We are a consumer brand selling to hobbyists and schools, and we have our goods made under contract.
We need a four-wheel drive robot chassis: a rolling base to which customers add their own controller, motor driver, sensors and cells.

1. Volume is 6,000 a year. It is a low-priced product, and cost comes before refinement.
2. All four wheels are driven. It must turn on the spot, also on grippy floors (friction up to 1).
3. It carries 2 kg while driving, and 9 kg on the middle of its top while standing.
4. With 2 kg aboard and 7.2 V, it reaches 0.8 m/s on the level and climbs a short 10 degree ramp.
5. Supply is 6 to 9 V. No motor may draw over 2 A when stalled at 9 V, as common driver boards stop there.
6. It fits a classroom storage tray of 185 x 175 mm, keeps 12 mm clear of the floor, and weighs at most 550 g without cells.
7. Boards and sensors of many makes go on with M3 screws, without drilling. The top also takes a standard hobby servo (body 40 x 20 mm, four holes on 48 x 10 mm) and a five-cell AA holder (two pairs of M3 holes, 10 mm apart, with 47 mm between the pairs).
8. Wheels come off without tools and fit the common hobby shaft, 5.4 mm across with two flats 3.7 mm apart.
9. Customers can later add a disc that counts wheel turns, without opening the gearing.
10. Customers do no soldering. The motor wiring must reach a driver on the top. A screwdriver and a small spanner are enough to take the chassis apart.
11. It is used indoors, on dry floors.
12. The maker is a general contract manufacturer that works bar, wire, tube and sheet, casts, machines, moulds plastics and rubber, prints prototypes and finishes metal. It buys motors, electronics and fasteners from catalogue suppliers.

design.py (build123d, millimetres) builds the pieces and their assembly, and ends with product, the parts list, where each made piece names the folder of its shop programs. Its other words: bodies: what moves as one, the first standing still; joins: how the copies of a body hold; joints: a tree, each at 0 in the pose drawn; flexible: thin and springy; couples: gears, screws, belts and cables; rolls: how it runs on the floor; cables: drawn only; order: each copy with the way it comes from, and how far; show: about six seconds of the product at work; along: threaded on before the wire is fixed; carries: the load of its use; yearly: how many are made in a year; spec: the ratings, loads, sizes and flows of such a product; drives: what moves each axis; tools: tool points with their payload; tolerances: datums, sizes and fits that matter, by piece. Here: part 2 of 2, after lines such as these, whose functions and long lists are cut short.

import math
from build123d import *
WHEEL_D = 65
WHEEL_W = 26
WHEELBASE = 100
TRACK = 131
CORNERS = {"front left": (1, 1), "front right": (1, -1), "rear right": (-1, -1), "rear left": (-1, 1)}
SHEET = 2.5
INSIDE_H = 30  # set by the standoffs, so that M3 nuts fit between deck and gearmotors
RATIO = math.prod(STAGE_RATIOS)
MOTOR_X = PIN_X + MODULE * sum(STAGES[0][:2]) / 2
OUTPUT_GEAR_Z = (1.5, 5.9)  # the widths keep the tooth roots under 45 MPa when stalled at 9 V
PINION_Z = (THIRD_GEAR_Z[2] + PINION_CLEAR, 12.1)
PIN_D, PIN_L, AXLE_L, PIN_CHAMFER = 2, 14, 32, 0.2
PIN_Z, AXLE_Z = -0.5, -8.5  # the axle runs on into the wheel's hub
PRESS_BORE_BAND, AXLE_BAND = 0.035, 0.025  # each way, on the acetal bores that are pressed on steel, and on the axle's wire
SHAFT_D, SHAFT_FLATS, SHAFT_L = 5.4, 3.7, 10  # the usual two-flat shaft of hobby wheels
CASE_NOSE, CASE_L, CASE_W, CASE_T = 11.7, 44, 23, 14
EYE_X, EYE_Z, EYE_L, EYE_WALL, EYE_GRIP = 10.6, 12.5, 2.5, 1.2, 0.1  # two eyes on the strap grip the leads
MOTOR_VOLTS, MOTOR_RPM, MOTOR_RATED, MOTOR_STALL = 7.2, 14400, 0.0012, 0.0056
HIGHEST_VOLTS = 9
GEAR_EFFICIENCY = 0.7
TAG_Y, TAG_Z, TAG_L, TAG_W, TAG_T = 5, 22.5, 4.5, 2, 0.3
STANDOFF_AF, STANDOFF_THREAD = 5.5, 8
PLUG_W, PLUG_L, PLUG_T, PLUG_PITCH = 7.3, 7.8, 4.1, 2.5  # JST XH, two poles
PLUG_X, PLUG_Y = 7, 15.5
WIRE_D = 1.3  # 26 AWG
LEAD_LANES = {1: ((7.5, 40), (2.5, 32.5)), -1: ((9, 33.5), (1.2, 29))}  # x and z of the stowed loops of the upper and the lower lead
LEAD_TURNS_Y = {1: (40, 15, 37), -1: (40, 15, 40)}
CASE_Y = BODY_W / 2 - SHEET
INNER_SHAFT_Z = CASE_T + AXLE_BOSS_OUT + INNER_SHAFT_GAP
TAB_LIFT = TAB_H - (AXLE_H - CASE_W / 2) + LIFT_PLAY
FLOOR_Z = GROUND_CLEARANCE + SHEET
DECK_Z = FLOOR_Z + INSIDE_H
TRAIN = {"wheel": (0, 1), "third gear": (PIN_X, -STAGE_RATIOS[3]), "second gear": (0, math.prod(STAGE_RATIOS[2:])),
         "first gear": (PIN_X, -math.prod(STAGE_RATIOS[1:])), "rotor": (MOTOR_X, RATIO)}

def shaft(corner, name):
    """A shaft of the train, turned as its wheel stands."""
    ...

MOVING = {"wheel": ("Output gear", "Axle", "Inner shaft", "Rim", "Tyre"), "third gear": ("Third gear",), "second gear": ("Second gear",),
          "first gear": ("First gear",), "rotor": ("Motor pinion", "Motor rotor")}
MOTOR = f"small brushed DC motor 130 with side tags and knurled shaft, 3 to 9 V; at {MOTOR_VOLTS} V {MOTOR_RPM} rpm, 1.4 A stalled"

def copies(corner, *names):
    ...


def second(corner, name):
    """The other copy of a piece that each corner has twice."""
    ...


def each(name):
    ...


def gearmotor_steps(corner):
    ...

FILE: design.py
def corner_steps(corner):
    """The gearmotor comes down beside the tabs, moves out over them, and drops in behind them."""
    sy = CORNERS[corner][1]
    outside, inside = [0, sy, 0], [0, -sy, 0]
    return [
        {"group": f"{corner} gearmotor", "steps": gearmotor_steps(corner)},
        {"put": [f"@{corner} gearmotor"], "path": [[0, 0, TAB_LIFT], [0, -sy * (SHAFT_L + 0.3), 0], [0, 0, 40]]},
        {"put": copies(corner, "Long motor screw"), "from": outside, "travel": 30},
        {"put": copies(corner, "Locknut"), "from": inside, "travel": 8},
        {"put": copies(corner, "Short motor screw"), "from": outside, "travel": 25},
        {"put": [second(corner, "Locknut")], "from": inside, "travel": 6},
    ]


def wheel_steps(corner):
    outside = [0, CORNERS[corner][1], 0]
    return [
        {"group": f"{corner} wheel", "steps": [{"put": copies(corner, "Rim")}, {"put": copies(corner, "Tyre"), "from": outside, "travel": 30}]},
        {"put": [f"@{corner} wheel"], "from": outside, "travel": 15},
    ]


def lead(corner, up):
    """From the upper (1) or lower (-1) tag through its eye, and in three loops to the plug: 140 mm, to reach a driver on the deck."""
    sx, sy = CORNERS[corner]
    lanes = [(WHEELBASE / 2 - MOTOR_X - EYE_X, WHEEL_D / 2 + up * TAG_Y), *LEAD_LANES[up], (PLUG_X + sy * up * PLUG_PITCH / 2, FLOOR_Z + PLUG_T / 2)]
    way = [((lanes[0][0], CASE_Y - CASE_T - TAG_Z + TAG_W / 2, lanes[0][1]), (0, 1, 0))]
    for (x0, z0), (x1, z1), y, out in zip(lanes, lanes[1:], LEAD_TURNS_Y[up], (1, -1, 1)):
        span = math.hypot(x1 - x0, z1 - z0)
        way += [((x0, y, z0), (0, out, 0)), (((x0 + x1) / 2, y + out * span / 2, (z0 + z1) / 2), ((x1 - x0) / span, 0, (z1 - z0) / span)), ((x1, y, z1), (0, -out, 0))]
    way.append(((lanes[-1][0], PLUG_Y + PLUG_L / 2, lanes[-1][1]), (0, -1, 0)))
    return {"d": WIRE_D, "finish": "red plastic" if up * sx > 0 else "black plastic",
            "through": [["frame", [sx * p[0], sy * p[1], p[2]], [sx * d[0], sy * d[1], d[2]]] for p, d in way]}


def moulded(folder, material, finish):
    return {"folder": folder, "material": material, "finish": finish}


def banded(z, band, x=0):
    """The bore on a piece's axis at that height, or the skin at x, held to so much each way."""
    return {"features": [{"at": [x, 0, z], "size": [-band, band]}]}


YELLOW, WHITE, BLACK = "#ffe812 plastic", "white plastic", "#3c3c3a paint"

product = {
    "name": "Four-wheel drive robot chassis",
    "yearly": 6000,
    "pieces": {
        "Tray": {"folder": "tray", "material": "aluminium 5052-H32", "finish": BLACK},
        "Deck": {"folder": "deck", "material": "aluminium 5052-H32", "finish": BLACK},
        "Rim": moulded("rim", "ABS", YELLOW),
        "Tyre": moulded("tyre", "rubber NR", "black rubber"),
        "Gear case": moulded("gear_case", "ABS", YELLOW),
        "Case cover": moulded("case_cover", "ABS", YELLOW),
        "Motor strap": {**moulded("motor_strap", "TPE", "clear"), "flexible": True},
        "Motor pinion": moulded("motor_pinion", "acetal (POM)", WHITE),
        "First gear": moulded("first_gear", "acetal (POM)", WHITE),
        "Second gear": moulded("second_gear", "acetal (POM)", WHITE),
        "Third gear": moulded("third_gear", "acetal (POM)", WHITE),
        "Output gear": moulded("output_gear", "acetal (POM)", WHITE),
        "Inner shaft": moulded("inner_shaft", "acetal (POM)", WHITE),
        "Axle": {"folder": "axle", "material": "bolt steel 23MnB4", "finish": "blackened steel"},
        "Motor can": {"bought": MOTOR, "material": "steel", "finish": "zinc steel", "grams": 14.8},
        "Motor end cap": {"bought": MOTOR, "material": "nylon", "finish": "#d8d8c8 plastic", "grams": 1.2},
        "Motor tag": {"bought": MOTOR, "material": "brass", "finish": "brass", "grams": 0.03},
        "Motor rotor": {"bought": MOTOR, "material": "steel", "finish": "steel", "grams": 0.9},
        "Capacitor": {"bought": "ceramic disc capacitor 100 nF 50 V", "material": "ceramic", "finish": "#c87830 plastic", "grams": 0.15},
        "Motor plug": {"bought": "JST XH two-pole plug with crimp contacts, 3 A", "material": "nylon", "finish": WHITE, "grams": 0.3},
        "Gear pin": {"bought": f"ISO2338 {PIN_D}x{PIN_L}"},
        "Case screw": {"bought": "TAPPING 2.2x9.5"},
        "Long motor screw": {"bought": "ISO7045 M2.5x25"},
        "Short motor screw": {"bought": "ISO7045 M2.5x20"},
        "Locknut": {"bought": "ISO10511 M2.5"},
        "Standoff screw": {"bought": "ISO7045 M3x8", "finish": "nickel"},
        "Standoff": {"bought": "brass hexagon spacer M3 x 30, tapped at both ends", "material": "brass", "finish": "brass", "grams": 5.99,
                     "threads": [{"male": False, "d": 3, "pitch": 0.5, "from": [0, 0, z0], "to": [0, 0, z1]}
                                 for z0, z1 in ((0, STANDOFF_THREAD), (INSIDE_H, INSIDE_H - STANDOFF_THREAD))]},
    },
    "tolerances": {"Motor pinion": banded(sum(PINION_Z) / 2, PRESS_BORE_BAND), "Output gear": banded(OUTPUT_GEAR_Z[0], PRESS_BORE_BAND),
                   "Inner shaft": banded((INNER_SHAFT_Z + AXLE_Z + AXLE_L) / 2, PRESS_BORE_BAND), "Axle": banded(AXLE_L / 2, AXLE_BAND, PIN_D / 2)},
    "bodies": {"frame": ["Tray-1", "Deck-1"], **{f"{c} {name}": copies(c, *MOVING[name]) for c in CORNERS for name in TRAIN}},
    # The tyres hold by their stretch, between the rims' lips. The wheels are pushed on by hand, and pull off.
    # The short motor screw takes 0.15 N m, and clamps the case with its nut. The long one takes 0.2 N m, draws the tab
    # up to the case and clamps it against the wall. The kit's flat spanner holds the nuts.
    # Standoff screws take 0.5 N m and a drop of threadlocker
    "joins": [join for c in CORNERS for join in (
        [*copies(c, "Motor pinion", "Motor rotor"), "press"],
        [*copies(c, "Gear pin", "Gear case"), "press"],
        [*copies(c, "Gear pin", "Case cover"), "press"],
        [*copies(c, "Axle", "Output gear"), "press"],
        [*copies(c, "Axle", "Inner shaft"), "press"],
        [*copies(c, "Rim", "Output gear"), "press"],
        [*copies(c, "Motor strap", "Gear case"), "snap"],  # stretched and hooked over two lugs
        [*copies(c, "Capacitor", "Motor tag"), "solder"],
        [*copies(c, "Capacitor"), second(c, "Motor tag"), "solder"],
    )],
    "joints": [{"name": f"{c} {name}", "type": "hinge", "on": "frame", "moves": f"{c} {name}", "axis": [0, 1, 0],
                "at": list((shaft(c, name) * Pos(0, 0, CASE_T / 2)).position)} for c in CORNERS for name in TRAIN],
    "couples": [{"follows": f"{c} {fast}", "drive": f"{c} {slow}", "ratio": TRAIN[fast][1] / TRAIN[slow][1],
                 "between": copies(c, MOVING[fast][0], MOVING[slow][0])} for c in CORNERS for slow, fast in zip(TRAIN, list(TRAIN)[1:])],
    # Torques and speed are those at 7.2 V. With 2 kg aboard a wheel needs 0.014 N m on the level and 0.05 on 10 degrees. Turning on the spot
    # takes 0.11 N m at a friction of 0.8 and 0.135 at 1: under three quarters of the peak, for the second or two that a half turn lasts.
    "drives": [{"joint": f"{c} wheel", "by": copies(c, "Motor can", "Motor rotor"), "rated": round(MOTOR_RATED * RATIO * GEAR_EFFICIENCY, 3),
                "peak": round(MOTOR_STALL * RATIO * GEAR_EFFICIENCY, 3), "speed": round(MOTOR_RPM / RATIO * 6), "brake": False} for c in CORNERS],
    "rolls": {"along": [1, 0, 0], "wheels": [[f"{c} wheel", *copies(c, "Tyre")] for c in CORNERS]},
    "tools": [{"on": "Deck-1", "at": [0, 0, DECK_Z + SHEET], "payload_kg": 2}],
    "carries": [{"on": ["Deck-1"], "newtons": 88}],  # 9 kg, standing
    # Motor supply: 6 to 9 V from the user's four H-bridges, on five AA cells or a 7.2 V pack; the switch and fuse are on that side too.
    # The driver must hold each motor's mean current over a minute to the rated 0.4 A, and cut a blocked motor within ten seconds.
    # Each motor takes 0.1 A idle and 1.4 A stalled at 7.2 V (1.75 A at 9 V, 7 A for all four), through its own 26 AWG pair (2.2 A) and keyed plug (3 A).
    # Red lies on the same pole of every plug, and on opposite tags left and right: with red positive, all wheels drive the same way.
    # Each motor has 100 nF across its tags. The plugs lie at the rim of the servo opening. There is no brake, encoder, sensor or fan.
    "cables": [lead(c, up) for c in CORNERS for up in (1, -1)],
    "order": [
        {"put": ["Tray-1"]},
        *[step for c in CORNERS for step in corner_steps(c)],
        {"put": each("Motor plug"), "from": [0, 0, 1], "travel": 30},  # each hangs on its leads, which are soldered with the capacitor
        {"put": each("Standoff"), "from": [0, 0, 1], "travel": 30},
        {"put": each("Standoff screw"), "from": [0, 0, -1], "travel": 12},
        {"put": ["Deck-1"], "from": [0, 0, 1], "travel": 20},
        {"put": [second(c, "Standoff screw") for c in CORNERS], "from": [0, 0, 1], "travel": 12},
        *[step for c in CORNERS for step in wheel_steps(c)],
    ],
    "show": [{"move": {"roll": 220}, "seconds": 2}, {"move": {"roll": -110}, "seconds": 2.5}, {"move": {"roll": 0}, "seconds": 1.5}],
    "spec": {"size": [WHEELBASE + WHEEL_D, TRACK + WHEEL_W, WHEEL_D], "grams": 515, "volts": 7.5,
             "loads": [{"joint": f"{c} wheel", "newton_metres": round(MOTOR_STALL * HIGHEST_VOLTS / MOTOR_VOLTS * RATIO * GEAR_EFFICIENCY, 2)} for c in CORNERS]},  # stalled at 9 V
}
